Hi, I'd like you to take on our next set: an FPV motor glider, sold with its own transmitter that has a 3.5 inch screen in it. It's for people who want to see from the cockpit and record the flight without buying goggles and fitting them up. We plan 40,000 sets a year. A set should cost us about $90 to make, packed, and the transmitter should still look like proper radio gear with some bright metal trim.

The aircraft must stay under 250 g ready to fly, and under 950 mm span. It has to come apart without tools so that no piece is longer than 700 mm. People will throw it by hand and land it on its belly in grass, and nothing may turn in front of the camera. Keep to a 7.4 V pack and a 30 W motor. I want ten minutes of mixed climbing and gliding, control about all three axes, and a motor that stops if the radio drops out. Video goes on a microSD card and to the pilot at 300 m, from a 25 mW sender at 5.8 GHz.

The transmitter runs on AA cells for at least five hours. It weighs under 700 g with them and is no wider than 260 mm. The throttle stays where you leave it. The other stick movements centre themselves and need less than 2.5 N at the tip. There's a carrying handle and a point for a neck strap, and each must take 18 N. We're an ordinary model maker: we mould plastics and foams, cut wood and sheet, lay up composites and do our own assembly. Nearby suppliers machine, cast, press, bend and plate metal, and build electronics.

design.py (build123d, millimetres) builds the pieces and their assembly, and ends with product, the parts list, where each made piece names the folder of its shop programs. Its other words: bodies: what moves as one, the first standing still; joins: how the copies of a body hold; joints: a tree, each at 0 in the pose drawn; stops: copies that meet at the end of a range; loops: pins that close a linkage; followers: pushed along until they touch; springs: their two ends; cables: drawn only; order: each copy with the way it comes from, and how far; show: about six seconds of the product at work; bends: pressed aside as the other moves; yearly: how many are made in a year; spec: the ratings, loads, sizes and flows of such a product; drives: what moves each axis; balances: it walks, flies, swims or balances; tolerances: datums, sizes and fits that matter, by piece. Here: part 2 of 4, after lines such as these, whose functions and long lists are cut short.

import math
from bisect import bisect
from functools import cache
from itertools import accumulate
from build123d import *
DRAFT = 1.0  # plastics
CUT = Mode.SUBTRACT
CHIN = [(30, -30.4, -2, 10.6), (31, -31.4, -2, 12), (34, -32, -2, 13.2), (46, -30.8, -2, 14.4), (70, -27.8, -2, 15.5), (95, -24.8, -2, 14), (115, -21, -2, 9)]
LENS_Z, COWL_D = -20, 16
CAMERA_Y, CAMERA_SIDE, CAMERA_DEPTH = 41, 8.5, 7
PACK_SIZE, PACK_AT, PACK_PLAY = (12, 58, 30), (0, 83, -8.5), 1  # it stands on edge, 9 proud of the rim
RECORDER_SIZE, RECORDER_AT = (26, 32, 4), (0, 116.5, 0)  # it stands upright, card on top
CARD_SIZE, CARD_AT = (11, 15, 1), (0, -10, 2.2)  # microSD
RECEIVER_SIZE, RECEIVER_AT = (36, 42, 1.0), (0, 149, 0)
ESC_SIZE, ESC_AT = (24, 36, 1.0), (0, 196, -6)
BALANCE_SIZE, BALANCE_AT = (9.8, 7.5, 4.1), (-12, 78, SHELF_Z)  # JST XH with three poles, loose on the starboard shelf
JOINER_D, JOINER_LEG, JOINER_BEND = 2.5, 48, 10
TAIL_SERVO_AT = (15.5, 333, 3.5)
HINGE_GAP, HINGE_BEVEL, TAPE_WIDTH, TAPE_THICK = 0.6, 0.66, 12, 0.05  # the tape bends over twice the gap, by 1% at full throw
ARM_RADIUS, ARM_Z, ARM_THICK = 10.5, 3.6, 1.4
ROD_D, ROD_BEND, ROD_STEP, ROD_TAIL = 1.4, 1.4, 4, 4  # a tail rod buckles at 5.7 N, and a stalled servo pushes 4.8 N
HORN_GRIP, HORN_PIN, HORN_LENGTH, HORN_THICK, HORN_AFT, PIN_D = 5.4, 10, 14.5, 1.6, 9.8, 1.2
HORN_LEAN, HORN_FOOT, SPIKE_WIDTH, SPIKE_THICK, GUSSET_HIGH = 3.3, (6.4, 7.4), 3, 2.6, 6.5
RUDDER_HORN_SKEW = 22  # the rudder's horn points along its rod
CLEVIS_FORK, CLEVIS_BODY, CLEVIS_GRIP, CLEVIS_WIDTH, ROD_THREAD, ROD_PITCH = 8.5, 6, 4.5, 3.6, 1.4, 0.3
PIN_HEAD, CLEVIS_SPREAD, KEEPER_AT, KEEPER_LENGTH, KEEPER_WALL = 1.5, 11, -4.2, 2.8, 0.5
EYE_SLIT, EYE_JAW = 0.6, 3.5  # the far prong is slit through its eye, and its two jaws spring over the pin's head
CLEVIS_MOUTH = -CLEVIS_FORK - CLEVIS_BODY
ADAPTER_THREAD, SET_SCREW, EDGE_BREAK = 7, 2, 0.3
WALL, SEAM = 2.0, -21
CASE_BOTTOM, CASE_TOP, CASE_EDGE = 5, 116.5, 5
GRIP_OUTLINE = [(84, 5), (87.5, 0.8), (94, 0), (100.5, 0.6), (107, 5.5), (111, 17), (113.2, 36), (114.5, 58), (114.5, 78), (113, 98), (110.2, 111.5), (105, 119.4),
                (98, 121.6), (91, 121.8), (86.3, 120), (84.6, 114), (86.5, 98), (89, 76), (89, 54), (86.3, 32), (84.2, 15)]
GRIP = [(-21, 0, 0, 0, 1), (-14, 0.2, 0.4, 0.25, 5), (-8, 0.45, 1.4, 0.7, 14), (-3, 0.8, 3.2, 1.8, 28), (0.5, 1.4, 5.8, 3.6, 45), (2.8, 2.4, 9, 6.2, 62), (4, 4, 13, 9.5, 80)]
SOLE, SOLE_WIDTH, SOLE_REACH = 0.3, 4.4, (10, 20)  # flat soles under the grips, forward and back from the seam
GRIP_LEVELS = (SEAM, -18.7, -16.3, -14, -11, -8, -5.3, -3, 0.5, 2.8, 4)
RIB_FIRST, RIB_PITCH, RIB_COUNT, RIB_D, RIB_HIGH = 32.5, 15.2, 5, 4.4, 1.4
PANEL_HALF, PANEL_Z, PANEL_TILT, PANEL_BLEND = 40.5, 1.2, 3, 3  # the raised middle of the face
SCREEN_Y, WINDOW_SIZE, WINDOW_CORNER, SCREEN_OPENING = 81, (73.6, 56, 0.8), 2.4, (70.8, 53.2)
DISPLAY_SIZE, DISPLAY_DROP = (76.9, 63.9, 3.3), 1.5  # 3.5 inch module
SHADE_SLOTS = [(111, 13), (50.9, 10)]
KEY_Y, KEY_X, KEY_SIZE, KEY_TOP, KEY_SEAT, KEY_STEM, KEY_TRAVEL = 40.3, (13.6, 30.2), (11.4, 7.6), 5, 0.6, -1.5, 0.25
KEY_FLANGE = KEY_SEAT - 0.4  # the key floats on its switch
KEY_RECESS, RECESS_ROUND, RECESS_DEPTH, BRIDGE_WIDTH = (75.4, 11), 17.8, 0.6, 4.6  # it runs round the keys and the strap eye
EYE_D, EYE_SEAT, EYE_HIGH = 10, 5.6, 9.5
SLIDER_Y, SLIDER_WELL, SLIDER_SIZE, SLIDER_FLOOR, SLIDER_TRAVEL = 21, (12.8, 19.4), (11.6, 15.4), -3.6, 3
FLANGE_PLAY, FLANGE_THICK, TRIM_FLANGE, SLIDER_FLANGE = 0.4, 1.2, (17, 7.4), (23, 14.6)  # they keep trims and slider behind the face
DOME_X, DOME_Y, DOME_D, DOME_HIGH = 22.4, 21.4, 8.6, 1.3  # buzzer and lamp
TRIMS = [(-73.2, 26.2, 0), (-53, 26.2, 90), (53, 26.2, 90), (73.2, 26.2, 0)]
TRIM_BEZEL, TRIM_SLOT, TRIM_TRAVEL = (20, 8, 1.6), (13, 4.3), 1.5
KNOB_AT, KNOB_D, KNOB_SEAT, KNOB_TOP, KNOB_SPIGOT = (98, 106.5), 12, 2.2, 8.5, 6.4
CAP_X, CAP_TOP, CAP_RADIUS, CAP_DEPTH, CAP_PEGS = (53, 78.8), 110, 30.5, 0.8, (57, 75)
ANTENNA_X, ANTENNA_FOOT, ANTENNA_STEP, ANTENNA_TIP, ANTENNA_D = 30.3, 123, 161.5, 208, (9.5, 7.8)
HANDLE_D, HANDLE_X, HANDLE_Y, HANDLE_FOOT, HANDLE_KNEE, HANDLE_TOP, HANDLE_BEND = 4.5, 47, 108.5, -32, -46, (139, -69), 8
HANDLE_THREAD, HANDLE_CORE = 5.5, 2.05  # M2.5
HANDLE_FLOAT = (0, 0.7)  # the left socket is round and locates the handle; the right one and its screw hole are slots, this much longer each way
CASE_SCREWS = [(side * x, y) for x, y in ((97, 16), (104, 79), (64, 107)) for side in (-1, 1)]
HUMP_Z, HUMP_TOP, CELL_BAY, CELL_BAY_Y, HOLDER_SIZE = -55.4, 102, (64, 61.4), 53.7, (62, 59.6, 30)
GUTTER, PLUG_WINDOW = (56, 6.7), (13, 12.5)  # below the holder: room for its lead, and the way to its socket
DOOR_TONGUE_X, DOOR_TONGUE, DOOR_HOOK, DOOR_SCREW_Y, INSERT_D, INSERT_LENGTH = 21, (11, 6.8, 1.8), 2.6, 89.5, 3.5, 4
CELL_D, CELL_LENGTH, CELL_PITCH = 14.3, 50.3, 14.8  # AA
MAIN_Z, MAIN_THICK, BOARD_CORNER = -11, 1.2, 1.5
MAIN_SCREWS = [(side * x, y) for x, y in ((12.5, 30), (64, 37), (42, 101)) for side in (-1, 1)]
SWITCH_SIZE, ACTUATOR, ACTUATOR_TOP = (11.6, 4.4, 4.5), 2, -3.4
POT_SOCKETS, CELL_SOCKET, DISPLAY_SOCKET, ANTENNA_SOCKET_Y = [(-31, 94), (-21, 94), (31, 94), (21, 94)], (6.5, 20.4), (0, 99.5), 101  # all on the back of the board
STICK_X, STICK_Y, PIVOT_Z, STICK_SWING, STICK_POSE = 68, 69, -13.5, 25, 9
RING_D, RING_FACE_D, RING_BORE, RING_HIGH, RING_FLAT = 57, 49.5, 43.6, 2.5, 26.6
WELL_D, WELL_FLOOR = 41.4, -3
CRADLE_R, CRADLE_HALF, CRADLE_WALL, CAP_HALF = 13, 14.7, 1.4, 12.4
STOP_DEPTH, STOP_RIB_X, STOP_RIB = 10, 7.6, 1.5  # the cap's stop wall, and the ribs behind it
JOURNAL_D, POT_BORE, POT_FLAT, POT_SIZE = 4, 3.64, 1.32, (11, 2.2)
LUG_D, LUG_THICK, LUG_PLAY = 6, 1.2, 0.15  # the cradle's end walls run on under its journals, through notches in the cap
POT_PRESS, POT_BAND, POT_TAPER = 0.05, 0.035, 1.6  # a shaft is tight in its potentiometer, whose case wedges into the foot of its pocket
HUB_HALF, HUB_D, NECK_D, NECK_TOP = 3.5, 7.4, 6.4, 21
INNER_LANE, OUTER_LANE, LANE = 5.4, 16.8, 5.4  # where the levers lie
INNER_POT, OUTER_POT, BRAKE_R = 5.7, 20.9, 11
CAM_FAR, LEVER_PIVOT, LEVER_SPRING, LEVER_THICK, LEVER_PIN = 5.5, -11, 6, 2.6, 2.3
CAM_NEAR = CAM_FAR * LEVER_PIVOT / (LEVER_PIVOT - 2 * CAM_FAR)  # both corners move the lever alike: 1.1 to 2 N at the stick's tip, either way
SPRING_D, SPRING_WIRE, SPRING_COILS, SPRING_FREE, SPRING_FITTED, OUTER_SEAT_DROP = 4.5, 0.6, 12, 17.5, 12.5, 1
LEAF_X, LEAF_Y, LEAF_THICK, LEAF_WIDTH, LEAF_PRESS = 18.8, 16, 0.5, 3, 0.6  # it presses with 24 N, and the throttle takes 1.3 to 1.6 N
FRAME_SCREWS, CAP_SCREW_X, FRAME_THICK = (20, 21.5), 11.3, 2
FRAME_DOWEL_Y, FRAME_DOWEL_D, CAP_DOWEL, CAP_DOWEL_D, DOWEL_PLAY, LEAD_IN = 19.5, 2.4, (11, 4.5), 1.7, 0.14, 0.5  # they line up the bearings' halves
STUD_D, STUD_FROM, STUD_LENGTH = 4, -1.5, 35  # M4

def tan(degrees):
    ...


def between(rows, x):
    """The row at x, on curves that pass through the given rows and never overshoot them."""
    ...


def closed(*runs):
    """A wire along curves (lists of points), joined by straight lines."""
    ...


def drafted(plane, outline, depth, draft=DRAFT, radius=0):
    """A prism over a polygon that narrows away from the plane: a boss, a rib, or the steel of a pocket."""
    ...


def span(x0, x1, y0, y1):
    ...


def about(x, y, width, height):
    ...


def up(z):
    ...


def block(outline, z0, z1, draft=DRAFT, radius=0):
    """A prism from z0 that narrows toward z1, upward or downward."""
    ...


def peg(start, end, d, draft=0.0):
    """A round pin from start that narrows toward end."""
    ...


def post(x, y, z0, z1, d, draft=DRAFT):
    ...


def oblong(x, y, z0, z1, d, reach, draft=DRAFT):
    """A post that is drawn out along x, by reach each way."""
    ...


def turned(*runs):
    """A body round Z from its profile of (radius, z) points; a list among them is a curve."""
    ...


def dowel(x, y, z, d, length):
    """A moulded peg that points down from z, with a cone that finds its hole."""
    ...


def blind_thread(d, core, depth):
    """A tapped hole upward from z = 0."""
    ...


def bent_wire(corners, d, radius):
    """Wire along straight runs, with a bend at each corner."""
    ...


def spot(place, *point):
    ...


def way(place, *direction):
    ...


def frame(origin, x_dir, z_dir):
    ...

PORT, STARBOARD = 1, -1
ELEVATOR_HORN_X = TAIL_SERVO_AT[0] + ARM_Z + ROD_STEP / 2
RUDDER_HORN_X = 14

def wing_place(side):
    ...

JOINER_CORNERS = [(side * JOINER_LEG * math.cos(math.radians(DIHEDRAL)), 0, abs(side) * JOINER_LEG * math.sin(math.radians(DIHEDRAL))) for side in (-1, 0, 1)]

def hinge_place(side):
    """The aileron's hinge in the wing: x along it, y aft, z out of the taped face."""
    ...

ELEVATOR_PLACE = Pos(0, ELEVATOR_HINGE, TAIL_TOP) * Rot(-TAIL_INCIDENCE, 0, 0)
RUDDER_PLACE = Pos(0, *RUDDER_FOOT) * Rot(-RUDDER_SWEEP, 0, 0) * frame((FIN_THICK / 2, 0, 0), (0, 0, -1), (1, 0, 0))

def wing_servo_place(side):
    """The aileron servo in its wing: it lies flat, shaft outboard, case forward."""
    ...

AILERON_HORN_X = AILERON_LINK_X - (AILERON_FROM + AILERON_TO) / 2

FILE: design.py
def make_horn():
    """Its origin is on the foot, z toward the spike and y aft."""
    with BuildPart() as horn:
        with BuildSketch(Plane.YZ):
            Polygon((-3.6, -0.5), (-HORN_LEAN - 1.7, -HORN_PIN), (-HORN_LEAN - 1.2, -HORN_LENGTH), (-HORN_LEAN + 1.2, -HORN_LENGTH), (-HORN_LEAN + 1.7, -HORN_PIN), (3.2, -0.5), align=None)
            with Locations((-HORN_LEAN, -HORN_PIN), (-HORN_LEAN, -HORN_PIN - 2.7)):
                Circle(PIN_D / 2 + 0.1, mode=CUT)
        extrude(amount=HORN_THICK / 2, both=True)
        with BuildSketch(Plane.YZ):  # spike
            Polygon((-SPIKE_WIDTH / 2, -0.5), (SPIKE_WIDTH / 2, -0.5), (SPIKE_WIDTH / 2, HORN_GRIP + 1), (0.8, HORN_GRIP + 1.8), (-0.8, HORN_GRIP + 1.8), (-SPIKE_WIDTH / 2, HORN_GRIP + 1), align=None)
        extrude(amount=SPIKE_THICK / 2, both=True)
        with BuildSketch(Plane.XZ.offset(0.6)):  # gussets
            Polygon((-2.8, -0.9), (-HORN_THICK / 2 + 0.1, -GUSSET_HIGH), (HORN_THICK / 2 - 0.1, -GUSSET_HIGH), (2.8, -0.9), align=None)
        extrude(amount=0.6, both=True)
        with Locations((0, 0, -0.5)):
            Box(*HORN_FOOT, 1)
    return horn.part


def make_horn_plate():
    with BuildPart() as plate:
        with BuildSketch():
            RectangleRounded(5, 6, 1)
            Rectangle(SPIKE_THICK + 0.06, SPIKE_WIDTH + 0.06, mode=CUT)
        extrude(amount=1)
    return plate.part


FORK_GAP, PRONG = HORN_THICK + 0.3, 0.9


def sprung(side, spread):
    """A prong, bent outward at its root."""
    root = Pos(-CLEVIS_FORK, 0, side * (FORK_GAP / 2 + PRONG))
    return root * Rot(0, -side * spread, 0) * root.inverse()


def clevis_eye(spread, length=2):
    x, _, z = spot(sprung(1, spread), 0, 0, FORK_GAP / 2 + PRONG / 2)
    low, high = z - 1.6 * PRONG, z + length
    return post(x, 0, low, high, PIN_D + 0.06, 0) + block(span(x - EYE_JAW, x + CLEVIS_WIDTH, -EYE_SLIT / 2, EYE_SLIT / 2), low, high, 0)


def clevis_moulding(spread):
    """Its origin is on the pin, with the rod toward -x. It is moulded with its prongs spread. Shut, the pin's head has snapped through the far prong."""
    inner, outer, r = FORK_GAP / 2, FORK_GAP / 2 + PRONG, PIN_D / 2
    with BuildSketch() as outline:
        with Locations((-CLEVIS_FORK / 2, 0)):
            SlotCenterToCenter(CLEVIS_FORK, CLEVIS_WIDTH)
    root = block(span(-CLEVIS_FORK - CLEVIS_WIDTH, -CLEVIS_FORK, -CLEVIS_WIDTH, CLEVIS_WIDTH), -outer, outer, 0)
    layer = lambda z0, z1: Solid.extrude(outline.sketch.face().moved(Pos(0, 0, z0)), (0, 0, z1 - z0))
    prong = lambda z0, z1: layer(z0, z1) - root.moved(Pos(-0.5, 0))
    with BuildPart() as clevis:
        add(layer(-outer, outer) & root)
        add(peg((-CLEVIS_FORK - 0.5, 0, 0), (CLEVIS_MOUTH, 0, 0), 3.5, 2))
        add([sprung(-1, spread) * prong(-outer, -inner), sprung(1, spread) * prong(inner, outer)])
        add(clevis_eye(spread), mode=CUT)
        add(sprung(-1, spread) * turned((0, -inner - 0.1), (r, -inner - 0.1), (r, outer + 0.05), (PIN_HEAD / 2, outer + 0.05), (r - 0.2, outer + 0.65), (0, outer + 0.65)))
    return clevis.part


def make_clevis(spread=0):
    with BuildPart() as clevis:
        add(clevis_moulding(spread))
        add(peg((CLEVIS_MOUTH, 0, 0), (-CLEVIS_FORK + 0.1, 0, 0), ROD_THREAD), mode=CUT)  # M1.4, through into the fork
    return clevis.part


def make_keeper():
    """A ring of silicone tube, stretched over the shut fork."""
    with BuildPart() as keeper:
        with BuildSketch(Plane.YZ.offset(KEEPER_AT)):
            RectangleRounded(CLEVIS_WIDTH + 2 * KEEPER_WALL, FORK_GAP + 2 * PRONG + 2 * KEEPER_WALL, KEEPER_WALL + 0.2)
            Rectangle(CLEVIS_WIDTH - 0.04, FORK_GAP + 2 * PRONG - 0.04, mode=CUT)
        extrude(amount=-KEEPER_LENGTH)
    return keeper.part


class Link:
    """A servo, its straight rod and clevis, and the horn on a control surface, in the aircraft's frame."""

    def __init__(self, servo, side, hinge, horn_x, skew=0):
        self.servo, self.hinge = servo, hinge
        self.arm = servo * Rot(0, 0, 0 if side == PORT else 180)
        self.plate = hinge * Pos(horn_x, HORN_AFT, 0) * Rot(0, 0, skew)
        self.horn = self.plate * Pos(0, 0, -HORN_GRIP)
        self.shaft, self.pin_axis = Vector(way(servo, 0, 0, 1)), Vector(way(self.horn, 1, 0, 0))
        self.eye, self.pin = Vector(spot(self.arm, 0, -ARM_RADIUS, ARM_Z)), Vector(spot(self.horn, 0, -HORN_LEAN, -HORN_PIN))
        run = self.pin - (self.eye + self.shaft * ROD_STEP / 2)
        self.rod = frame(self.eye, run - self.shaft * run.dot(self.shaft), self.shaft)
        self.clevis = frame(self.pin, run, self.pin_axis - run * (run.dot(self.pin_axis) / run.dot(run)))
        self.corners = [(-ROD_TAIL, 0, -ROD_STEP / 2), (0, 0, -ROD_STEP / 2), (0, 0, ROD_STEP / 2), spot(self.rod.inverse() * self.clevis, CLEVIS_MOUTH + CLEVIS_GRIP, 0, 0)]

    def back_from_tip(self, length):
        tip, before = Vector(self.corners[-1]), Vector(self.corners[-2])
        return tuple(tip + (before - tip).normalized() * length)


def tail_servo_place(side):
    return frame((side * TAIL_SERVO_AT[0], *TAIL_SERVO_AT[1:]), (0, 1, 0), (side, 0, 0))


PORT_LINK, STARBOARD_LINK = (Link(wing_place(side) * wing_servo_place(side), side, wing_place(side) * hinge_place(side), side * AILERON_HORN_X) for side in (PORT, STARBOARD))
ELEVATOR_LINK = Link(tail_servo_place(PORT), PORT, ELEVATOR_PLACE, ELEVATOR_HORN_X)
RUDDER_LINK = Link(tail_servo_place(STARBOARD), STARBOARD, RUDDER_PLACE, -RUDDER_HORN_X, RUDDER_HORN_SKEW)
LINKS = [PORT_LINK, STARBOARD_LINK, ELEVATOR_LINK, RUDDER_LINK]
ROD_THREADED = 6.5


def pushrod(link):
    """A Z-bend for the servo's arm, and a thread that sets neutral in the clevis."""
    return bent_wire(link.corners, ROD_D, ROD_BEND)


def make_aileron_rod():
    return pushrod(PORT_LINK)


def make_elevator_rod():
    return pushrod(ELEVATOR_LINK)


def make_rudder_rod():
    return pushrod(RUDDER_LINK)


def hinge_tape(length):
    with BuildPart() as tape:
        with BuildSketch():
            Rectangle(length, TAPE_WIDTH)
        extrude(amount=TAPE_THICK)
    return tape.part


def tube(d, bore, length):
    with BuildPart() as part:
        with BuildSketch():
            Circle(d / 2)
            if bore:
                Circle(bore / 2, mode=CUT)
        extrude(amount=length)
    return part.part


def make_wing_joiner():
    """It is glued into its slot in the fuselage. The wings plug onto it, and it sets their dihedral."""
    return bent_wire(JOINER_CORNERS, JOINER_D, JOINER_BEND)


def make_lens_cowl():
    r = COWL_D / 2
    with BuildPart() as cowl:
        add(turned((r - 1.4, 0), (r - 0.3, 0), (r - 0.1, 0.4), (r, 7.2), (r - 1.2, 7.2), (r - 1.3, 3.4), (5.6, 2.2), (4.15, 2.8), (4.1, 1.5)))
    return cowl.part


def make_camera():
    front = CAMERA_Y - CHIN[0][0]
    with BuildPart() as camera:
        add(turned([(0, 0.6), (1.8, 0.85), (3.2, 1.5)], (4, 1.5), (4, front), (0, front)))
        with Locations((0, 0, front + CAMERA_DEPTH / 2)):
            Box(CAMERA_SIDE, CAMERA_SIDE, CAMERA_DEPTH)
    return camera.part


def slab(size, radius=0.5):
    with BuildPart() as part:
        with BuildSketch():
            RectangleRounded(size[0], size[1], radius)
        extrude(amount=size[2])
    return part.part


def make_pack():
    """Two cells, with their protection board under the wrap at the leads' end."""
    with BuildPart() as pack:
        add(slab(PACK_SIZE, 1))
        fillet(pack.edges().group_by(Axis.Z)[-1] + pack.edges().group_by(Axis.Z)[0], 0.9)
    return pack.part


def plug_half(size, shrouded):
    """Half of a mated pair that lies along y. The nose of one enters the shroud of the other, and two cut corners key it."""
    width, length, high = size

    def body(inset, y0, y1):
        x, low, top, key = width / 2 - inset, inset, high - inset, 1.4 - 0.6 * inset
        outline = [(-x, low), (x - key, low), (x, low + key), (x, top - key), (x - key, top), (-x, top)]
        return drafted(Plane.XZ.offset(-y1), outline, y1 - y0, 0, 0.3)
    with BuildPart() as half:
        if shrouded:
            add(body(0, -0.2 * length, length / 2))
            add(body(0.6, -length, 0.12 * length), mode=CUT)
        else:
            add([body(0, -length / 2, -0.2 * length), body(0.62, -0.3 * length, 0.1 * length)])
        with Locations((0, (1 if shrouded else -1) * (length / 2 - 2.6), high)), GridLocations(1, 1.3, 1, 3):  # finger grip
            Box(0.6 * width, 0.6, 0.6, mode=CUT)
    return half.part


def make_balance_plug():
    with BuildPart() as plug:
        add(slab(BALANCE_SIZE, 0.3))
        with Locations((0, -BALANCE_SIZE[1] / 2, BALANCE_SIZE[2] / 2)), GridLocations(2.5, 1, 3, 1):
            Box(1, 6, 1, mode=CUT)
    return plug.part


def make_recorder():
    with BuildPart() as recorder:
        add(slab((*RECORDER_SIZE[:2], 1.2)))
        with Locations((0, CARD_AT[1] + 2, 2.6)):  # card socket
            Box(14, 15, 2.8)
        with Locations((0, 9, 2)):  # video processor
            Box(11, 11, 1.6)
        with Locations(CARD_AT):
            add(slab((CARD_SIZE[0] + 0.1, CARD_SIZE[1] + 0.1, CARD_SIZE[2] + 0.05)), mode=CUT)
    return recorder.part


def radio_module(size):
    """A small board under a screening can."""
    with BuildPart() as module:
        add(slab((*size[:2], 1)))
        add(slab((size[0] - 2.4, size[1] - 2.4, size[2])))
    return module.part


def make_receiver_board():
    return slab(RECEIVER_SIZE, BOARD_CORNER)


def make_speed_controller():
    return slab(ESC_SIZE, BOARD_CORNER)


def make_magnet(d, height):
    with BuildPart() as magnet:
        add(tube(d, 0, height))
        chamfer(magnet.edges().filter_by(GeomType.CIRCLE), 0.15)
    return magnet.part


def screw(d, length, head_d, head_h, pointed=False):
    """A pan head screw with a cross recess; its origin is under the head."""
    tip = [(0.1 * d, -length), (d / 2, 0.8 * d - length)] if pointed else [(0.38 * d, -length), (d / 2, 0.12 * d - length)]
    with BuildPart() as part:
        add(turned((0, -length), *tip, (d / 2, 0), (head_d / 2, 0), (head_d / 2, 0.5 * head_h), (0.32 * head_d, head_h), (0, head_h)))
        with BuildSketch(up(head_h)):
            Rectangle(0.5 * head_d, 0.12 * head_d)
            Rectangle(0.12 * head_d, 0.5 * head_d)
        extrude(amount=-0.55 * head_h, mode=CUT)
    return part.part


def make_set_screw():
    with BuildPart() as part:
        add(turned((0, -3), (0.6, -3), (1, -2.6), (1, 0), (0, 0)))
        with BuildSketch():
            RegularPolygon(0.45, 6, major_radius=False)
        extrude(amount=-1.2, mode=CUT)
    return part.part


# ================================================================ transmitter: case
LEFT, RIGHT = -1, 1
SIDES = (LEFT, RIGHT)
PANEL = Pos(0, 0, PANEL_Z) * Rot(PANEL_TILT, 0, 0)  # the raised middle of the face
BACK_Z = 2 * SEAM
FRONT_TOP = 9  # bosses are drawn from here, and end in the wall


def panel_z(y):
    return PANEL_Z + y * tan(PANEL_TILT)


def grip_level(row, wall):
    """The right grip's outline at one level, drawn in by a wall."""
    z, inner, outer, ends, slope = row
    (left, low), (right, high) = (map(f, zip(*GRIP_OUTLINE)) for f in (min, max))
    inset = wall * math.cos(math.radians(slope))
    x0, x1, y0, y1 = left + inner + wall, right - outer - 1.15 * inset, low + ends + inset, high - ends - inset
    z = z - 1 if wall and z == SEAM else z - wall * math.sin(math.radians(slope))
    return [(x0 + (x - left) * (x1 - x0) / (right - left), y0 + (y - low) * (y1 - y0) / (high - low), z) for x, y in GRIP_OUTLINE]


def grip_body(wall):
    along = [0, *accumulate(map(math.dist, GRIP_OUTLINE, GRIP_OUTLINE[1:] + GRIP_OUTLINE[:1]))]
    return Solid.make_loft([Wire([Edge.make_spline(grip_level(between(GRIP, z), wall), periodic=True, parameters=along)]) for z in GRIP_LEVELS])


def grip_rib(y):
    """A rib across the side of the right grip, rounded off toward the face."""
    rings = []
    for z, share in ((SEAM, 1), (-17, 0.98), (-13, 0.96), (-9.5, 0.94), (-6.5, 0.92), (-4, 0.88), (-2.2, 0.78), (-1.1, 0.5)):
        x, _, _ = between([(p[1], p[0], 0) for p in grip_level(between(GRIP, z), 0)[4:11]], y)[1:] + [0]
        rings.append(Wire.make_circle(share * RIB_D / 2, Plane((x + RIB_HIGH - RIB_D / 2, y, z), (-1, 0, 0), (0, 0, 1))))
    return Solid.make_loft(rings)


def mirrored(solids):
    return [*solids, *(solid.mirror(Plane.YZ) for solid in solids)]


@cache
def half_case(wall):
    """The front half of the case from the seam, with its grips; with a wall, the room inside it."""
    low, high, lean = CASE_BOTTOM + wall, CASE_TOP - wall, -SEAM * tan(DRAFT)
    with BuildPart() as body:
        with BuildSketch(Plane.YZ) as section:
            Polygon((low, SEAM - bool(wall)), (high, SEAM - bool(wall)), (high - lean, -wall), (low + lean, -wall), align=None)
            fillet(section.vertices().group_by(Axis.Y)[-1], CASE_EDGE - wall)
        extrude(amount=96, both=True)
        add(mirrored([grip_body(wall)]))
        if not wall:
            add(mirrored([grip_rib(RIB_FIRST + k * RIB_PITCH) for k in range(RIB_COUNT)]))
    return body.part


def raised_panel(wall):
    foot = [(x, y, -6 - wall) for x, y in span(-PANEL_HALF - 7 + wall, PANEL_HALF + 7 - wall, CASE_BOTTOM + 0.5 + wall, CASE_TOP - 0.45 - wall)]
    half = PANEL_HALF - 0.65 * wall
    top = [(x, y, panel_z(y) - wall) for x, y in span(-half, half, CASE_BOTTOM + 4.5 + 0.6 * wall, CASE_TOP - 2.6 - 0.8 * wall)]
    panel = Solid.make_loft([Wire.make_polygon(foot), Wire.make_polygon(top)], ruled=True)
    return panel if wall else panel.fillet(PANEL_BLEND, [edge for edge in panel.edges() if edge.center().Z > -5])


def ring_seat(side, more=0.0):
    """The level seat of a gimbal ring, let into the grip and the raised panel."""
    seat = Pos(side * STICK_X, STICK_Y) * turned((0, -more), (RING_D / 2 + 0.3 + 0.8 * more, -more), (RING_D / 2 + 3.5 + more, FRONT_TOP), (0, FRONT_TOP))
    inner = STICK_X - RING_FLAT - 0.3 - more
    return seat & block(span(side * (inner - 0.4), side * 120, 0, 130), FRONT_TOP + 1, -more - 1, 2)


def cap_outline(play, z):
    """The blanking cap over the right gimbal: its lower edge follows the ring."""
    with BuildSketch(up(z)) as outline:
        Polygon(*span(CAP_X[0] - play, CAP_X[1] + play, STICK_Y + 20, CAP_TOP + play), align=None)
        with Locations((STICK_X, STICK_Y)):
            Circle(CAP_RADIUS - play, mode=CUT)
        fillet(outline.vertices(), 1 + play)
        with Locations(((CAP_X[0] + CAP_X[1]) / 2 - 1.3, CAP_TOP + 0.5)):  # nail notch
            Rectangle(0.01 if play else 14, 0.01 if play else 2, mode=CUT)
    return outline.sketch.face()


def key_outline(play, z, outer):
    with BuildSketch(up(z)) as outline:
        Rectangle(KEY_SIZE[0] + 2 * play, KEY_SIZE[1] + 2 * play)
        inner_end, outer_end = outline.vertices().group_by(Axis.X)
        fillet(outer_end, (2.4 if outer else 0.6) + play)
        fillet(outline.vertices().group_by(Axis.X)[0], 0.6 + play)
    return outline.sketch.face()


KEYS = [(Pos(side * x, KEY_Y) * Rot(0, 0, 0 if side == RIGHT else 180), x == KEY_X[1]) for side, x in ((LEFT, KEY_X[1]), (LEFT, KEY_X[0]), (RIGHT, KEY_X[0]), (RIGHT, KEY_X[1]))]
TRIM_PLACES = [Pos(x, y) * Rot(0, 0, turn) for x, y, turn in TRIMS]
SLIDER_PLACE = Pos(0, SLIDER_Y) * Rot(0, 0, 90)
GIMBALS = [Pos(side * STICK_X, STICK_Y, PIVOT_Z) for side in SIDES]
FRAME_HOLES = [(a * FRAME_SCREWS[0], b * FRAME_SCREWS[1]) for a in SIDES for b in SIDES]
STOP_Y = CAP_HALF * math.cos(math.radians(DRAFT)) / math.cos(math.radians(STICK_SWING - DRAFT))  # where the cradle's cap meets the frame
ALONG_Y = Rot(-90, 0, 0)


def arched(length, width, high, z=0.0, skirt=0.5):
    """A pad along x whose top is an arc."""
    with BuildPart() as pad:
        with BuildSketch(Plane.XZ):
            with BuildLine():
                ThreePointArc((-length / 2, z), (0, z + high), (length / 2, z))
                Polyline((length / 2, z), (length / 2, z - skirt), (-length / 2, z - skirt), (-length / 2, z))
            make_face()
        extrude(amount=width / 2, both=True)
    return pad.part.solid()


def soles(end):
    """The case stands on these; they run from the seam to z = end"""
    return [block(span(side * (GRIP_OUTLINE[2][0] - SOLE_WIDTH / 2), side * (GRIP_OUTLINE[2][0] + SOLE_WIDTH / 2), -SOLE, 3.5), SEAM, end, 0.6) for side in SIDES]


def antenna_collar():
    """The front half of the collar round an antenna's foot."""
    return [Pos(side * ANTENNA_X, 0, SEAM) * ALONG_Y * Solid.revolve(Face(closed(*[[(r, 0, y)] for r, y in ((0, CASE_TOP - 1.5), (6.6, CASE_TOP - 1.5), (6.4, CASE_TOP + 1.5), (5.1, ANTENNA_FOOT), (0, ANTENNA_FOOT))])), 180, -Axis.Z)
            for side in SIDES]


def antenna_bores():
    """Sockets of the antennas: the wall enters a groove in each foot."""
    return [Pos(side * ANTENNA_X, 0, SEAM) * ALONG_Y * turned((0, CASE_TOP - 5), (3.05, CASE_TOP - 5), (3.05, CASE_TOP + 0.5), (3.8, CASE_TOP + 0.55), (3.8, ANTENNA_FOOT + 1), (0, ANTENNA_FOOT + 1))
            for side in SIDES]

@cache
def front_openings():
    """What the cavity forms in the front shell: wells, windows, recesses and holes."""
    cuts = []
    for gimbal in GIMBALS:
        x, y, _ = gimbal.position
        cuts += [post(x, y, FRONT_TOP, WELL_FLOOR, WELL_D + 0.4), block(about(x, y, 2 * CRADLE_HALF + 0.6, 2 * STOP_Y + 0.2), WELL_FLOOR + 0.5, WELL_FLOOR - 1.9, 0)]
        cuts += [block(about(x, y + end * 17.6, 0.7, 5.4), WELL_FLOOR + 0.5, WELL_FLOOR - 0.4, 0) for end in SIDES]  # centre ticks
        cuts += [block(about(x + end * 17.8, y, 3.6, 0.7), WELL_FLOOR + 0.5, WELL_FLOOR - 0.4, 0) for end in SIDES]
    cuts += [PANEL * block(about(0, SCREEN_Y, WINDOW_SIZE[0] + 0.5, WINDOW_SIZE[1] + 0.5), 0.5, -WINDOW_SIZE[2], 5, 2.6), PANEL * block(about(0, SCREEN_Y, *SCREEN_OPENING), -0.5, -WALL - 0.3, 4, 1.5)]
    cuts += [PANEL * block(about(0, y, length, 2), 0.3, -1.1, 4, 0.9) for y, length in SHADE_SLOTS]
    cuts += [place * Solid.extrude(key_outline(0.2, KEY_SEAT - 0.2, outer), (0, 0, 6)) for place, outer in KEYS]
    cuts += [block(about(0, KEY_Y, 4.1, 6.1), FRONT_TOP, EYE_SEAT - 1.5, 0), post(0, KEY_Y, EYE_SEAT, 0, 2.8, 0)]  # the eye's key and screw
    cuts += [block(about(0, SLIDER_Y, SLIDER_WELL[0] + 0.4, SLIDER_WELL[1] + 0.4), 4, SLIDER_FLOOR - 0.2, DRAFT, 2)]
    cuts.append(post(DOME_X, DOME_Y, 4, -0.5, 3.2, 0))  # lamp
    cuts += [post(-DOME_X + r * math.cos(k * math.pi / 4), DOME_Y + r * math.sin(k * math.pi / 4), 4, -0.5, 1, 0) for r, k in [(0, 0), *((2.6, k) for k in range(8))]]  # buzzer
    cuts += [place * block(about(0, 0, TRIM_SLOT[0] + 0.2, TRIM_SLOT[1] + 0.5), 2, -WALL - 0.2) for place in TRIM_PLACES]
    cuts += mirrored([Solid.extrude(cap_outline(0.25, -CAP_DEPTH), (0, 0, 1)), *(post(x, CAP_TOP - 5, 0, -WALL - 0.2, 2, 0) for x in CAP_PEGS)])
    return cuts


@cache
def front_plug():
    """The front shell as if it were solid."""
    with BuildPart() as plug:
        add(half_case(0))
        add(soles(SEAM + SOLE_REACH[0]))
        add(mirrored([post(*KNOB_AT, FRONT_TOP, KNOB_SEAT, KNOB_D + 0.5)]), mode=CUT)  # seats of the corner knobs
        add(mirrored([post(*KNOB_AT, KNOB_SEAT + 1, -0.6, KNOB_SPIGOT, 0)]), mode=CUT)
        add(raised_panel(0))
        add([ring_seat(side) for side in SIDES], mode=CUT)
        add([post(side * STICK_X, STICK_Y, -1, RING_HIGH - 0.2, RING_BORE - 0.05) for side in SIDES])  # collars that centre the rings
        add(antenna_collar())
        add([PANEL * block(about(0, KEY_Y, *KEY_RECESS), 0.1, -RECESS_DEPTH, 15, 3.6), PANEL * post(0, KEY_Y, 0.1, -RECESS_DEPTH, RECESS_ROUND, 15)], mode=CUT)
        add([PANEL * Pos(side * DOME_X, DOME_Y) * turned((0, -0.3), (DOME_D / 2, -0.3), [(DOME_D / 2, 0), (0.3 * DOME_D, 0.7 * DOME_HIGH), (0.1 * DOME_D, DOME_HIGH)], (0, DOME_HIGH)) for side in SIDES])
        add(Pos(0, KEY_Y) * turned((0, 2), (8.2, 2), (7.4, 3.9), (5.6, EYE_SEAT), (0, EYE_SEAT)))  # boss of the strap eye
        add([Pos(side * sum(KEY_X) / 2, KEY_Y) * Rot(0, 0, 90) * arched(KEY_SIZE[1], BRIDGE_WIDTH, 0.9, KEY_TOP - 1.2, 1.8) for side in SIDES])  # bridges between the keys
        add([place * arched(*TRIM_BEZEL, 0.15) for place in TRIM_PLACES])
        for cut in front_openings():
            add(cut, mode=CUT)
    return plug.part


@cache
def front_room():
    """The room inside the front shell, less its bosses and ribs."""
    with BuildPart() as room:
        add(half_case(WALL))
        for side in SIDES:  # floors of the knobs' seats
            add(post(side * KNOB_AT[0], KNOB_AT[1], FRONT_TOP, KNOB_SEAT - 2.6, KNOB_D + 3), mode=CUT)
        add(raised_panel(WALL))
        add([ring_seat(side, WALL) for side in SIDES], mode=CUT)
        for gimbal in GIMBALS:
            x, y, z = gimbal.position
            add(post(x, y, 0, WELL_FLOOR - 1.8, WELL_D + 4.4), mode=CUT)
            add(block(about(x, y, 2 * OUTER_LANE + 0.2, 2 * STOP_Y + 3.8), WELL_FLOOR, z, 0.6), mode=CUT)  # box that carries the cradle's journals
            add(block(about(x, y, 2 * CRADLE_HALF + 0.8, 2 * STOP_Y + 0.4), z, WELL_FLOOR - 1.8, 0.6))
            add(peg((x - OUTER_LANE - 1, y, z), (x + OUTER_LANE + 1, y, z), JOURNAL_D + 0.2))
            add(block(about(x - OUTER_LANE - LANE - 0.8, y + LEVER_PIVOT, 1.8, 5), 1, z, 0.6), mode=CUT)  # rib that shuts the lever's pivot
            add([post(x + a, y + b, FRONT_TOP, z, 5.4, 0.6) for a, b in FRAME_HOLES], mode=CUT)
            add([post(x + a, y + b, z, -WALL - 0.4, 1.8, 0.6) for a, b in FRAME_HOLES])
            for end in SIDES:  # dowels of the gimbal's frame
                add([post(x, y + end * FRAME_DOWEL_Y, WELL_FLOOR, z, FRAME_DOWEL_D + 1, 0.6), dowel(x, y + end * FRAME_DOWEL_Y, z, FRAME_DOWEL_D, FRAME_THICK)], mode=CUT)
        add([post(x, y, FRONT_TOP, SEAM - 1, 6.6, 0.6) for x, y in CASE_SCREWS], mode=CUT)
        add([post(x, y, FRONT_TOP, MAIN_Z, 5.2, 0.6) for x, y in MAIN_SCREWS], mode=CUT)
        add([post(x, y, MAIN_Z, -WALL - 0.4, 1.8, 0.6) for x, y in MAIN_SCREWS])
        add([post(x, y, SEAM - 1, -WALL - 0.4, 2.45, 0.6) for x, y in CASE_SCREWS])
        add(block(about(0, KEY_Y, 2 * KEY_X[1] + KEY_SIZE[0] + 4, KEY_SIZE[1] + 3.4), 3, KEY_SEAT, 3), mode=CUT)  # level seat of the keys
        add(post(0, KEY_Y, 0, EYE_SEAT - 3.3, 7, 2))
        add(block(about(0, SLIDER_Y, SLIDER_WELL[0] + 3.6, SLIDER_WELL[1] + 3.6), 3, SLIDER_FLOOR, DRAFT, 2), mode=CUT)
        add([PANEL * block(about(side * 24, SCREEN_Y - DISPLAY_DROP - DISPLAY_SIZE[1] / 2 - 0.9, 10, 1.5), -1, -WALL - 2.5, 4) for side in SIDES], mode=CUT)  # the display stands on these
        add(antenna_bores())
    return room.part


def front_lips(play=0.0):
    """The inner half of the wall runs on into a rebate of the rear shell, and lines the two up."""
    return [block(span(-half - 3 * play, half + 3 * play, edge + way_in * (WALL / 2 + 0.05 - play), edge + way_in * (WALL - 0.05 + 3 * play)), SEAM + play, SEAM - 1.2 - 2 * play, 0)
            for half, edge, way_in in ((75, CASE_BOTTOM, 1), (20, CASE_TOP, -1))]


def make_front_shell():
    with BuildPart() as shell:
        add(front_plug())
        add(front_room(), mode=CUT)
        add(front_lips())
    return shell.part


DOOR_TOP, BAY_FLOOR = DOOR_SCREW_Y + 3.5, SEAM - WALL
BAY_FOOT = CELL_BAY_Y - CELL_BAY[1] / 2 - GUTTER[1]


@cache
def rear_openings():
    """What the cavity forms in the rear shell: the cells' bay, screw wells and the handle's sockets."""
    cuts = [block(about(0, CELL_BAY_Y, *CELL_BAY), HUMP_Z - 1, BAY_FLOOR, 1, 1.5), block(span(-35, 35, BAY_FOOT, DOOR_TOP + 3.4), HUMP_Z - 1, HUMP_Z + WALL, 1, 1.5),
            block(span(-GUTTER[0] / 2, GUTTER[0] / 2, BAY_FOOT, BAY_FOOT + GUTTER[1] + 3), HUMP_Z - 1, BAY_FLOOR, 1, 1.5),
            block(about(CELL_SOCKET[0], BAY_FOOT + 1.2 + PLUG_WINDOW[1] / 2, *PLUG_WINDOW), BAY_FLOOR - 0.5, SEAM + 0.5, 0, 1.5),
            post(0, DOOR_SCREW_Y, HUMP_Z, HUMP_Z + WALL + INSERT_LENGTH + 1.5, INSERT_D, 0)]
    for x, y in CASE_SCREWS:
        cuts += [post(x, y, -48, SEAM - WALL, 6.8), post(x, y, SEAM - WALL - 1, SEAM + 0.5, 3.2, 0)]
    for side, reach in zip(SIDES, HANDLE_FLOAT):
        cuts += [oblong(side * HANDLE_X, HANDLE_Y, BACK_Z - 2, HANDLE_FOOT, HANDLE_D + 0.35, reach, 0.5), oblong(side * HANDLE_X, HANDLE_Y, HANDLE_FOOT - 1, HANDLE_FOOT + WALL + 0.2, 2.8, reach, 0)]
    return cuts


@cache
def rear_plug():
    """The rear shell as if it were solid."""
    with BuildPart() as plug:
        add(half_case(0).mirror(up(SEAM)))
        add(soles(SEAM - SOLE_REACH[1]))
        add([collar.mirror(up(SEAM)) for collar in antenna_collar()])
        add(block(span(-42.5, 42.5, 8, HUMP_TOP), BACK_Z + 2.5, HUMP_Z, 8, 6))  # hump over the cells
        for cut in rear_openings():
            add(cut, mode=CUT)
    return plug.part


@cache
def rear_room():
    """The room inside the rear shell, less the cells' bay and the bosses."""
    with BuildPart() as room:
        add(half_case(WALL).mirror(up(SEAM)))
        add(block(span(-40.5, 40.5, 10, HUMP_TOP - WALL), BACK_Z + 3, HUMP_Z + 2 * WALL, 8, 4))
        add(block(about(0, CELL_BAY_Y, CELL_BAY[0] + 3, CELL_BAY[1] + 3), HUMP_Z, SEAM, 1, 2.9), mode=CUT)
        add(block(span(-GUTTER[0] / 2 - 1.5, GUTTER[0] / 2 + 1.5, BAY_FOOT - 1.5, BAY_FOOT + GUTTER[1] + 3), HUMP_Z, SEAM, 1, 2.9), mode=CUT)
        add([block(about(side * DOOR_TONGUE_X, BAY_FOOT - 1, DOOR_TONGUE[0] + 2, 6.8), SEAM + 1, HUMP_Z + WALL - 0.1, 1) for side in SIDES])  # slots for the door's tongues
        add(block(span(-INSERT_D - 0.1, INSERT_D + 0.1, CELL_BAY_Y + CELL_BAY[1] / 2, DOOR_SCREW_Y + INSERT_D + 0.1), HUMP_Z, HUMP_Z + 9.2), mode=CUT)  # boss of the door's insert, on the bay's wall
        add([post(x, y, -48, SEAM, 10.2) for x, y in CASE_SCREWS], mode=CUT)
        add([oblong(side * HANDLE_X, HANDLE_Y, BACK_Z, HANDLE_FOOT + WALL, 8.4, reach) for side, reach in zip(SIDES, HANDLE_FLOAT)], mode=CUT)
        add([block(span(side * HANDLE_X - 0.8, side * HANDLE_X + 0.8, HANDLE_Y - 12, CASE_TOP), BACK_Z, HANDLE_FOOT, 0.6) for side in SIDES], mode=CUT)  # ribs that tie them to the wall
        add(antenna_bores())
        add(front_lips(0.1))
    return room.part


def make_rear_shell():
    with BuildPart() as shell:
        add(rear_plug())
        add(rear_room(), mode=CUT)
    return shell.part


def make_cell_door():
    """Its origin is on its seat, z into the case."""
    with BuildPart() as door:
        add(block(span(-34.7, 34.7, BAY_FOOT + 0.3, DOOR_TOP), 0, -WALL, DRAFT, 1.5))
        add([block(about(side * DOOR_TONGUE_X, BAY_FOOT - DOOR_HOOK + DOOR_TONGUE[1] / 2, *DOOR_TONGUE[:2]), 0, DOOR_TONGUE[2], 5, 1) for side in SIDES])  # tongues
        with Locations((0, DOOR_SCREW_Y)):
            Hole(1.4)
        with BuildSketch(up(-WALL)):  # thumb grip
            with Locations((0, DOOR_SCREW_Y - 14)), GridLocations(1, 3, 1, 4):
                SlotOverall(18, 1.2)
        extrude(amount=0.4, mode=CUT)
    return door.part


def make_door_insert():
    with BuildPart() as insert:
        Cylinder(INSERT_D / 2, INSERT_LENGTH, align=(Align.CENTER, Align.CENTER, Align.MAX))
        Hole(1.25)  # M2.5
    return insert.part


def make_cell_holder():
    """Two rows of four cells, with a web between them and a spring contact at each cell's minus end."""
    with BuildPart() as holder:
        Box(*HOLDER_SIZE)
        with GridLocations(1, CELL_PITCH, 1, 4), Locations((0, 0, HOLDER_SIZE[2] / 4 + 0.3), (0, 0, -HOLDER_SIZE[2] / 4 - 0.3)):
            Cylinder(CELL_D / 2 + 0.17, HOLDER_SIZE[0] - 4, rotation=(0, 90, 0), mode=CUT)
        with Locations((0, 0, HOLDER_SIZE[2] / 2), (0, 0, -HOLDER_SIZE[2] / 2)):
            Box(HOLDER_SIZE[0] - 4, HOLDER_SIZE[1] + 1, HOLDER_SIZE[2] / 2 + 2, mode=CUT)
        for place in CELL_PLACES:
            add([place * post(0, 0, CELL_LENGTH / 2 - HOLDER_SIZE[0] / 2 + 1, 0, 7, 10), place * post(0, 0, CELL_LENGTH / 2 + HOLDER_SIZE[0] / 2 - 1, CELL_LENGTH, 4, 0)])
    return holder.part


CELL_PLACES = [Pos(0, (k - 1.5) * CELL_PITCH, row * (HOLDER_SIZE[2] / 4 + 0.3)) * Rot(0, 90 * row * (-1) ** k, 0) * Pos(0, 0, -CELL_LENGTH / 2) for row in SIDES for k in range(4)]


def make_cell():
    r = CELL_D / 2
    with BuildPart() as cell:
        add(turned((0, 0), (r - 0.4, 0), (r, 0.5), (r, 48.6), (r - 0.4, 49.1), (2.55, 49.1), (2.55, CELL_LENGTH), (0, CELL_LENGTH)))
    return cell.part


def make_gimbal_ring():
    with BuildPart() as ring:
        add(turned((RING_BORE / 2 + 0.05, 0), (RING_D / 2, 0), (RING_D / 2 - 0.02, 0.5), (RING_FACE_D / 2, RING_HIGH), (RING_BORE / 2, RING_HIGH)))
        add(block(span(-RING_FLAT, 40, -40, 40), 0, 4, 2), mode=Mode.INTERSECT)  # the flat toward the screen clocks it
    return ring.part


def make_corner_knob():
    high, r = KNOB_TOP - KNOB_SEAT, KNOB_D / 2
    with BuildPart() as knob:
        add(turned((0, high), (r - 1.2, high), (r - 0.6, high - 0.6), (r, 0), (r - 1.4, 0), (r - 1.7, high - 2),
                   (KNOB_SPIGOT / 2 + 0.1, high - 2), (KNOB_SPIGOT / 2 - 0.06, 0), (KNOB_SPIGOT / 2 - 0.06, -2.5), (KNOB_SPIGOT / 2 - 0.3, -3), (2.2, -3), (2.05, high - 2), (0, high - 2)))
    return knob.part


def make_right_cap():
    with BuildPart() as cap:
        extrude(cap_outline(0, 0), amount=CAP_DEPTH + 0.3)
        add([post(x, CAP_TOP - 5, 0, -2, 1.9, 0) for x in CAP_PEGS])  # pegs that locate it for gluing
    return cap.part


def make_left_cap():
    with BuildPart() as cap:
        add(make_right_cap().mirror(Plane.YZ))
    return cap.part


def make_screen_window():
    return slab(WINDOW_SIZE, WINDOW_CORNER)


def menu_key(outer):
    with BuildPart() as key:
        extrude(key_outline(0, KEY_FLANGE, outer), amount=KEY_TOP - KEY_FLANGE, taper=DRAFT)
        add(Rot(0, 0, 90) * arched(KEY_SIZE[1] + 0.4, 20, 0.9, KEY_TOP - 0.9) + block(about(0, 0, 20, KEY_SIZE[1] + 0.4), 0, KEY_TOP - 1, 0), mode=Mode.INTERSECT)  # crown
        add(block(about(0, 0, KEY_SIZE[0] + 1.2, KEY_SIZE[1] + 2), KEY_FLANGE, KEY_FLANGE - FLANGE_THICK, 0, 0.8))  # flange behind the face
        add(block(about(0, 0, KEY_SIZE[0] - 2.6, KEY_SIZE[1] - 2.6), KEY_FLANGE - FLANGE_THICK, KEY_TOP - 1.9, DRAFT, 1.2), mode=CUT)
        add(post(0, 0, KEY_TOP - 1.5, KEY_STEM, 2.4))  # stem on the switch
    return key.part


def make_outer_key():
    return menu_key(True)


def make_inner_key():
    return menu_key(False)


TRIM_UNDERSIDE, SLIDER_UNDERSIDE = (wall - FLANGE_PLAY - FLANGE_THICK for wall in (-WALL, SLIDER_FLOOR))


def switch_stem(top):
    """Stem of a trim or the slider, and its loose socket for the switch's actuator."""
    foot = MAIN_Z + SWITCH_SIZE[2] + 0.5
    return block(about(0, 0, 4.3, 4.3), top, foot, 0.6), block(about(0, 0, ACTUATOR + 0.45, ACTUATOR + 0.45), foot, ACTUATOR_TOP, 3), block(about(0, 0, 1.5, 1.5), ACTUATOR_TOP, 2.2, 0.6)


def make_trim_lever():
    stem, *sockets = switch_stem(TRIM_UNDERSIDE + 0.5)
    with BuildPart() as trim:
        add([arched(9, 4.2, 3.4, 1), block(about(0, 0, 9, 4.2), TRIM_UNDERSIDE, 0.6, 0)])
        add(block(about(0, 0, 9, 4), TRIM_UNDERSIDE, 6, 0.6), mode=Mode.INTERSECT)
        with BuildSketch(Plane.XZ):  # thumb ribs
            with Locations((0, -0.28)), PolarLocations(4.95, 7, 45, 90, endpoint=True):
                Rectangle(0.75, 0.75, rotation=45)
        extrude(amount=3, both=True, mode=CUT)
        add([block(about(0, 0, *TRIM_FLANGE), TRIM_UNDERSIDE, TRIM_UNDERSIDE + FLANGE_THICK, 0, 1), stem])
        add([*sockets, *(block(about(end * 2.9, 0, 1.3, 1.7), TRIM_UNDERSIDE, 1.2, 0.6) for end in SIDES)], mode=CUT)  # cored
    return trim.part


def make_power_slider():
    stem, *sockets = switch_stem(2.6)
    half, low = SLIDER_SIZE[1] / 2, SLIDER_UNDERSIDE
    with BuildPart() as slider:
        with BuildSketch(Plane.XZ):  # saddle for the thumb
            with BuildLine():
                Polyline((-half + 3.4, 4.8), (-half, 2.4), (-half, low), (half, low), (half, 3), (half - 3.4, 5))
                ThreePointArc((half - 3.4, 5), (0, 4), (-half + 3.4, 4.8))
            make_face()
        extrude(amount=SLIDER_SIZE[0], both=True)
        add(block(about(0, 0, 2 * half - 0.01, SLIDER_SIZE[0]), low, 6, 0.6, 1.6), mode=Mode.INTERSECT)
        add([block(about(1 + k, 0, 0.4, 14), 6, 3.8 + 0.22 * k, 0) for k in range(3)], mode=CUT)  # thumb ribs
        add(block(about(0, 0, *SLIDER_FLANGE), low, low + FLANGE_THICK, 0, 1.5))
        add(block(about(0, 0, 2 * half - 3.2, SLIDER_SIZE[0] - 3), low, 2, 0.6, 0.8), mode=CUT)  # cored
        add(stem)
        add(sockets, mode=CUT)
    return slider.part


def strap_eye_casting():
    r = EYE_D / 2
    with BuildPart() as eye:
        add(turned((0, 0), (r + 0.3, 0), [(r, 0.6), (r - 0.2, 3), (r - 0.1, 6), (r - 0.8, EYE_HIGH - 1.2), (r - 2.2, EYE_HIGH - 0.3)], (0, EYE_HIGH)))
        add([peg((end * 7, 0, 5.6), (0, 0, 5.6), 5.6, 3) for end in SIDES], mode=CUT)
        with Locations((0, 0, -0.7)):  # key against turning
            Box(4, 6, 1.4)
    return eye.part


def make_strap_eye():
    with BuildPart() as eye:
        add(strap_eye_casting())
        add(post(0, 0, -1.4, 4, 2.5, 0), mode=CUT)  # M2.5
    return eye.part


HANDLE_CORNERS = [(side * HANDLE_X, y, z) for side in SIDES for y, z in ((HANDLE_Y, HANDLE_FOOT), (HANDLE_Y, HANDLE_KNEE), HANDLE_TOP)[::-side]]


def make_handle():
    with BuildPart() as handle:
        add(bent_wire(HANDLE_CORNERS, HANDLE_D, HANDLE_BEND))
        add([Pos(side * HANDLE_X, HANDLE_Y, HANDLE_FOOT) * Rot(180, 0, 0) * blind_thread(2.5, HANDLE_CORE, HANDLE_THREAD) for side in SIDES], mode=CUT)
    return handle.part


def make_antenna():
    """Its axis is z, measured from the floor."""
    big, small = ANTENNA_D[0] / 2, ANTENNA_D[1] / 2
    rings = lambda r, *heights: [p for z in heights for p in ((r, z - 0.3), (r - 0.3, z), (r, z + 0.3))]
    with BuildPart() as antenna:
        add(turned((0, CASE_TOP - 3.6), (3.9, CASE_TOP - 3.6), (3.9, CASE_TOP - WALL - 0.25), (3, CASE_TOP - WALL - 0.25), (3, CASE_TOP + 0.6), (3.75, CASE_TOP + 0.6), (3.75, ANTENNA_FOOT + 0.05),
                   (5, ANTENNA_FOOT + 0.05), (5, 125), (big - 0.4, 125.4), (big, 126), *rings(big, 141, 142.6, 144.2), (big, ANTENNA_STEP - 1.2), (small, ANTENNA_STEP),
                   *rings(small, 169, 170.6, 193, 194.6), [(small, ANTENNA_TIP - small), (0.72 * small, ANTENNA_TIP - 0.3 * small), (0, ANTENNA_TIP)]))
        with Locations((big, 0, 130.5)):  # slot of the knuckle
            Box(3, 3.6, 9.5, mode=CUT)
        add([peg((0, end * 6, 132.5), (0, end * 3.6, 132.5), 1.6) for end in SIDES], mode=CUT)  # its pin
    return antenna.part


# ================================================================ transmitter: gimbals, about the pivot; z along the centred stick
QUARTER = Rot(0, 0, 90)  # the stick's own axis is laid out like the cradle's, a quarter turn on
TROUGH_FLOOR = {INNER_LANE: -LEVER_THICK - SPRING_FITTED, OUTER_LANE: -LEVER_THICK - SPRING_FITTED - OUTER_SEAT_DROP}


def along_x(x0, x1, d):
    return peg((x0, 0, 0), (x1, 0, 0), d)


def cam_and_shaft(body, lane, pot):
    """Journals along x from a body's ends: the centring cam at one, the potentiometer's flatted shaft at the other."""
    shaft = along_x(pot - 0.3, pot + POT_SIZE[1] + 0.1, POT_BORE + POT_PRESS) & block(span(0, 30, -5, 5), POT_FLAT + POT_PRESS / 2, -5, 0)
    return [along_x(-body + 0.5, -lane - 0.2, JOURNAL_D), along_x(body - 0.5, pot - 0.2, JOURNAL_D), block(span(-lane - LANE + 0.7, -lane - 0.19, -CAM_NEAR, CAM_FAR), 0, 2.2, 0),
            shaft.chamfer(EDGE_BREAK, None, shaft.faces().sort_by(Axis.X)[-1].edges())]


def trough(lane):
    """Walls of a lever's trough, and what is taken out of them."""
    x0, x1, y0, y1, floor = -lane - LANE, -lane, LEVER_PIVOT - 1.9, LEVER_SPRING + 3.4, TROUGH_FLOOR[lane]
    room = block(span(x0, x1, y0, y1), 0, floor, 0.6) - post(-lane - LANE / 2, LEVER_SPRING, floor, floor + 2, SPRING_D - 1.5, 5)
    pivot = lambda half: span(x0 - 1.8, x1 + 1.8, LEVER_PIVOT - half, LEVER_PIVOT + half)
    return block(span(x0 - 1.6, x1 + 1.6, y0 - 1.5, y1 + 1.5), 0, floor - 1.4), [room, block(pivot(1.25), 0, -LEVER_THICK + 0.05, 0), block(pivot(1.25 + LEAD_IN), 0, -0.8, 35)]


def pot_holder(pot):
    """A pocket that keeps a potentiometer from turning, open underneath for its lead."""
    half = POT_SIZE[0] / 2
    pocket = block(span(pot - 0.1, pot + POT_SIZE[1] + 0.2, -half - 1, half + 1), 0, -half - 0.05, 0.6) & block(about(pot, 0, 20, POT_SIZE[0] + 0.26), 0, -half - 1, POT_TAPER)
    return (block(span(pot - 1.3, pot + POT_SIZE[1] + 1.7, -half - 1.6, half + 1.6), 0, -half - 1.5),
            [pocket, block(span(pot + 0.1, pot + POT_SIZE[1], -3, 3), -half, -half - 2, 0),
             block(span(pot - 0.1 - LEAD_IN, pot + POT_SIZE[1] + 0.2 + LEAD_IN, -half - 0.13 - LEAD_IN, half + 0.13 + LEAD_IN), 0, -0.8, 35)])


def cradle_room():
    inside = CRADLE_R - CRADLE_WALL
    with BuildPart() as room:
        add(along_x(-CRADLE_HALF, CRADLE_HALF, 2 * inside))
        add(block(about(0, 0, 2 * (CRADLE_HALF - CRADLE_WALL), 40), 0, CRADLE_R), mode=Mode.INTERSECT)
        add([block(about(0, end * (HUB_HALF + INNER_LANE + 0.1) / 2, 40, INNER_LANE - HUB_HALF), CRADLE_R, 0, 0.5) for end in SIDES], mode=CUT)  # walls for the hub's journals
        add([block(about(end * (CAP_SCREW_X + 0.6), 0, 5, 3.8), CRADLE_R, 0, 0.5) for end in SIDES], mode=CUT)
        add([post(end * CAP_SCREW_X, 0, 0, 10.5, 1.4, 0.6) for end in SIDES])
        add(QUARTER * along_x(-INNER_LANE - 1, INNER_LANE + 1, JOURNAL_D + 0.2))
    return room.part


def cradle_slot():
    """Its ends stop the stick."""
    foot, lean = NECK_D / 2 * math.cos(math.radians(DRAFT)) / math.cos(math.radians(STICK_SWING - DRAFT)), tan(STICK_SWING - DRAFT)
    return Solid.make_loft([Wire.make_polygon([(x, y, z) for x, y in about(0, 0, 2 * (foot + z * lean), NECK_D + 0.4 + (z - 10) * 0.02)]) for z in (10, 17)], ruled=True)


def make_cradle():
    with BuildPart() as cradle:
        add(along_x(-CRADLE_HALF - 1, CRADLE_HALF + 1, 2 * CRADLE_R))
        crown = Rot(0, 90, 0) * turned((0, -CRADLE_HALF - 1), [(CRADLE_R + 0.1, -CRADLE_HALF - 1), (CRADLE_R + 1.6, 0), (CRADLE_R + 0.1, CRADLE_HALF + 1)], (0, CRADLE_HALF + 1))
        add(crown & block(about(0, 0, 40, 13), 5, 16, 4))  # raised band round the slot
        add(block(about(0, 0, 2 * CRADLE_HALF, 40), 0, 16), mode=Mode.INTERSECT)
        add(cradle_room(), mode=CUT)
        add(cradle_slot(), mode=CUT)
        add([part - block(about(0, 0, 2 * CRADLE_HALF + 0.1, 10), 0, -5, 0) for part in cam_and_shaft(CRADLE_HALF, OUTER_LANE, OUTER_POT)])
        add(mirrored([along_x(CRADLE_HALF - LUG_THICK, CRADLE_HALF + 1, LUG_D) & block(span(CRADLE_HALF - LUG_THICK, CRADLE_HALF, -LUG_D, LUG_D), 0, -LUG_D),
                      along_x(CRADLE_HALF - 0.5, CRADLE_HALF + 0.5, JOURNAL_D)]))  # lugs that carry the journals all round
        add(along_x(OUTER_LANE, OUTER_POT, 2 * BRAKE_R) & block(about(LEAF_X, 0, LEAF_WIDTH + 0.2, 3 * BRAKE_R), 0, -BRAKE_R - 1, 0.6))  # half drum for the friction leaf
        add([dowel(end * CAP_DOWEL[0], CAP_DOWEL[1], 0, CAP_DOWEL_D, 1.6) for end in SIDES])
    return cradle.part


def cap_pockets():
    """For the lever, the potentiometer, the hub and its journals."""
    return [*(QUARTER * room for room in trough(INNER_LANE)[1] + pot_holder(INNER_POT)[1]), block(about(0, 0, HUB_D + 0.9, 2 * HUB_HALF + 0.4), 0, -HUB_D, 0.6),
            QUARTER * along_x(-INNER_LANE - 1, INNER_POT + 1, JOURNAL_D + 0.2)]


def make_cradle_cap():
    """It shuts the hub's bearings, and carries the lever and potentiometer of that axis."""
    with BuildPart() as cap:
        add(block(about(0, 0, 2 * CRADLE_HALF - 0.4, 2 * CAP_HALF), 0, -1.6))
        add(block(span(-10, 10, CAP_HALF - 1.5, CAP_HALF), 0, -STOP_DEPTH))  # stop face
        add(mirrored([block(span(STOP_RIB_X - STOP_RIB / 2, STOP_RIB_X + STOP_RIB / 2, -INNER_LANE, CAP_HALF - 0.75), 0, -STOP_DEPTH, 0.6)]))  # ribs that tie it to the trough
        add(block(span(-5.6, 5.6, -INNER_LANE, INNER_LANE), 0, -HUB_D / 2 - 0.1))
        add([QUARTER * trough(INNER_LANE)[0], QUARTER * pot_holder(INNER_POT)[0]])
        for pocket in cap_pockets():
            add(pocket, mode=CUT)
        with GridLocations(2 * CRADLE_HALF, 1, 2, 1):  # notches for the cradle's lugs
            Box(2 * (LUG_THICK + LUG_PLAY), LUG_D + 2 * LUG_PLAY, LUG_D, mode=CUT)
        with GridLocations(2 * CAP_SCREW_X, 1, 2, 1):
            Hole(0.95)
        with Locations(*[(end * CAP_DOWEL[0], CAP_DOWEL[1]) for end in SIDES]):
            Hole((CAP_DOWEL_D + DOWEL_PLAY) / 2)
    return cap.part


def make_stick_hub():
    """Moulded over the stud; its journals lie along x."""
    with BuildPart() as hub:
        add(Rot(0, 90, 0) * turned((0, -HUB_HALF), (HUB_D / 2, -HUB_HALF + 0.1), (HUB_D / 2, HUB_HALF - 0.1), (0, HUB_HALF)))
        add(post(0, 0, 0, NECK_TOP, NECK_D))
        add(cam_and_shaft(HUB_HALF, INNER_LANE, INNER_POT))
        add(Pos(0, 0, STUD_FROM + STUD_LENGTH) * make_stick_stud(), mode=CUT)
    return hub.part


def frame_pockets():
    """For the lever, the potentiometer, the drum and the cradle's journals, and the hollows of the leaf's posts."""
    return [*trough(OUTER_LANE)[1], *pot_holder(OUTER_POT)[1], block(span(OUTER_LANE + 0.1, OUTER_POT + 0.3, -BRAKE_R - 0.45, BRAKE_R + 0.45), 0, -10, 0.6),
            along_x(-OUTER_LANE - 1, OUTER_LANE + 1, JOURNAL_D + 0.2), *(post(LEAF_X, end * LEAF_Y, 0, -5.2, 2.4) for end in SIDES)]


def make_gimbal_frame():
    """It shuts the cradle's bearings, carries that axis's lever or leaf and its potentiometer, and stops the cradle."""
    inner, lean = CRADLE_HALF + 0.4, tan(STICK_SWING - DRAFT)
    window = Solid.make_loft([Wire.make_polygon([(x, y, z) for x, y in about(0, 0, 2 * inner - z * 0.02, 2 * (STOP_Y - z * lean))]) for z in (0, -6)], ruled=True)
    with BuildPart() as gimbal:
        add(block(span(-OUTER_LANE - LANE - 1.6, OUTER_POT + POT_SIZE[1] + 1.7, -FRAME_SCREWS[1] - 3.2, FRAME_SCREWS[1] + 3.2), 0, -FRAME_THICK, DRAFT, 3))
        add([trough(OUTER_LANE)[0], pot_holder(OUTER_POT)[0], block(span(inner - 0.1, OUTER_LANE, -LEAF_Y + 1, LEAF_Y - 1), 0, -4)])
        add([post(LEAF_X, end * LEAF_Y, 0, LEAF_PRESS - BRAKE_R, 5.4, 0.6) for end in SIDES])
        for pocket in (window, *frame_pockets()):
            add(pocket, mode=CUT)
        with Locations(*FRAME_HOLES):
            Hole(1.25)
        with GridLocations(1, 2 * FRAME_DOWEL_Y, 1, 2):
            Hole((FRAME_DOWEL_D + DOWEL_PLAY) / 2)
        with Locations((LEAF_X, 0)), GridLocations(1, 2 * LEAF_Y, 1, 2):
            Hole(0.675)
    return gimbal.part


def make_centring_lever():
    """Its origin is on its pivot. The spring holds its flat face against both corners of the cam."""
    reach = LEVER_SPRING - LEVER_PIVOT
    with BuildPart() as lever:
        with BuildSketch(Plane.YZ):
            with Locations(((reach + 1.4) / 2, 0)):
                SlotCenterToCenter(reach + 1.4, LEVER_THICK)
        extrude(amount=LANE / 2 - 0.35, both=True)
        add(along_x(-LANE / 2 - 1.2, LANE / 2 + 1.2, LEVER_PIN))
        add(post(0, reach, 0, -LEVER_THICK / 2 - 1.5, SPRING_D - 1.7, 8))
    return lever.part
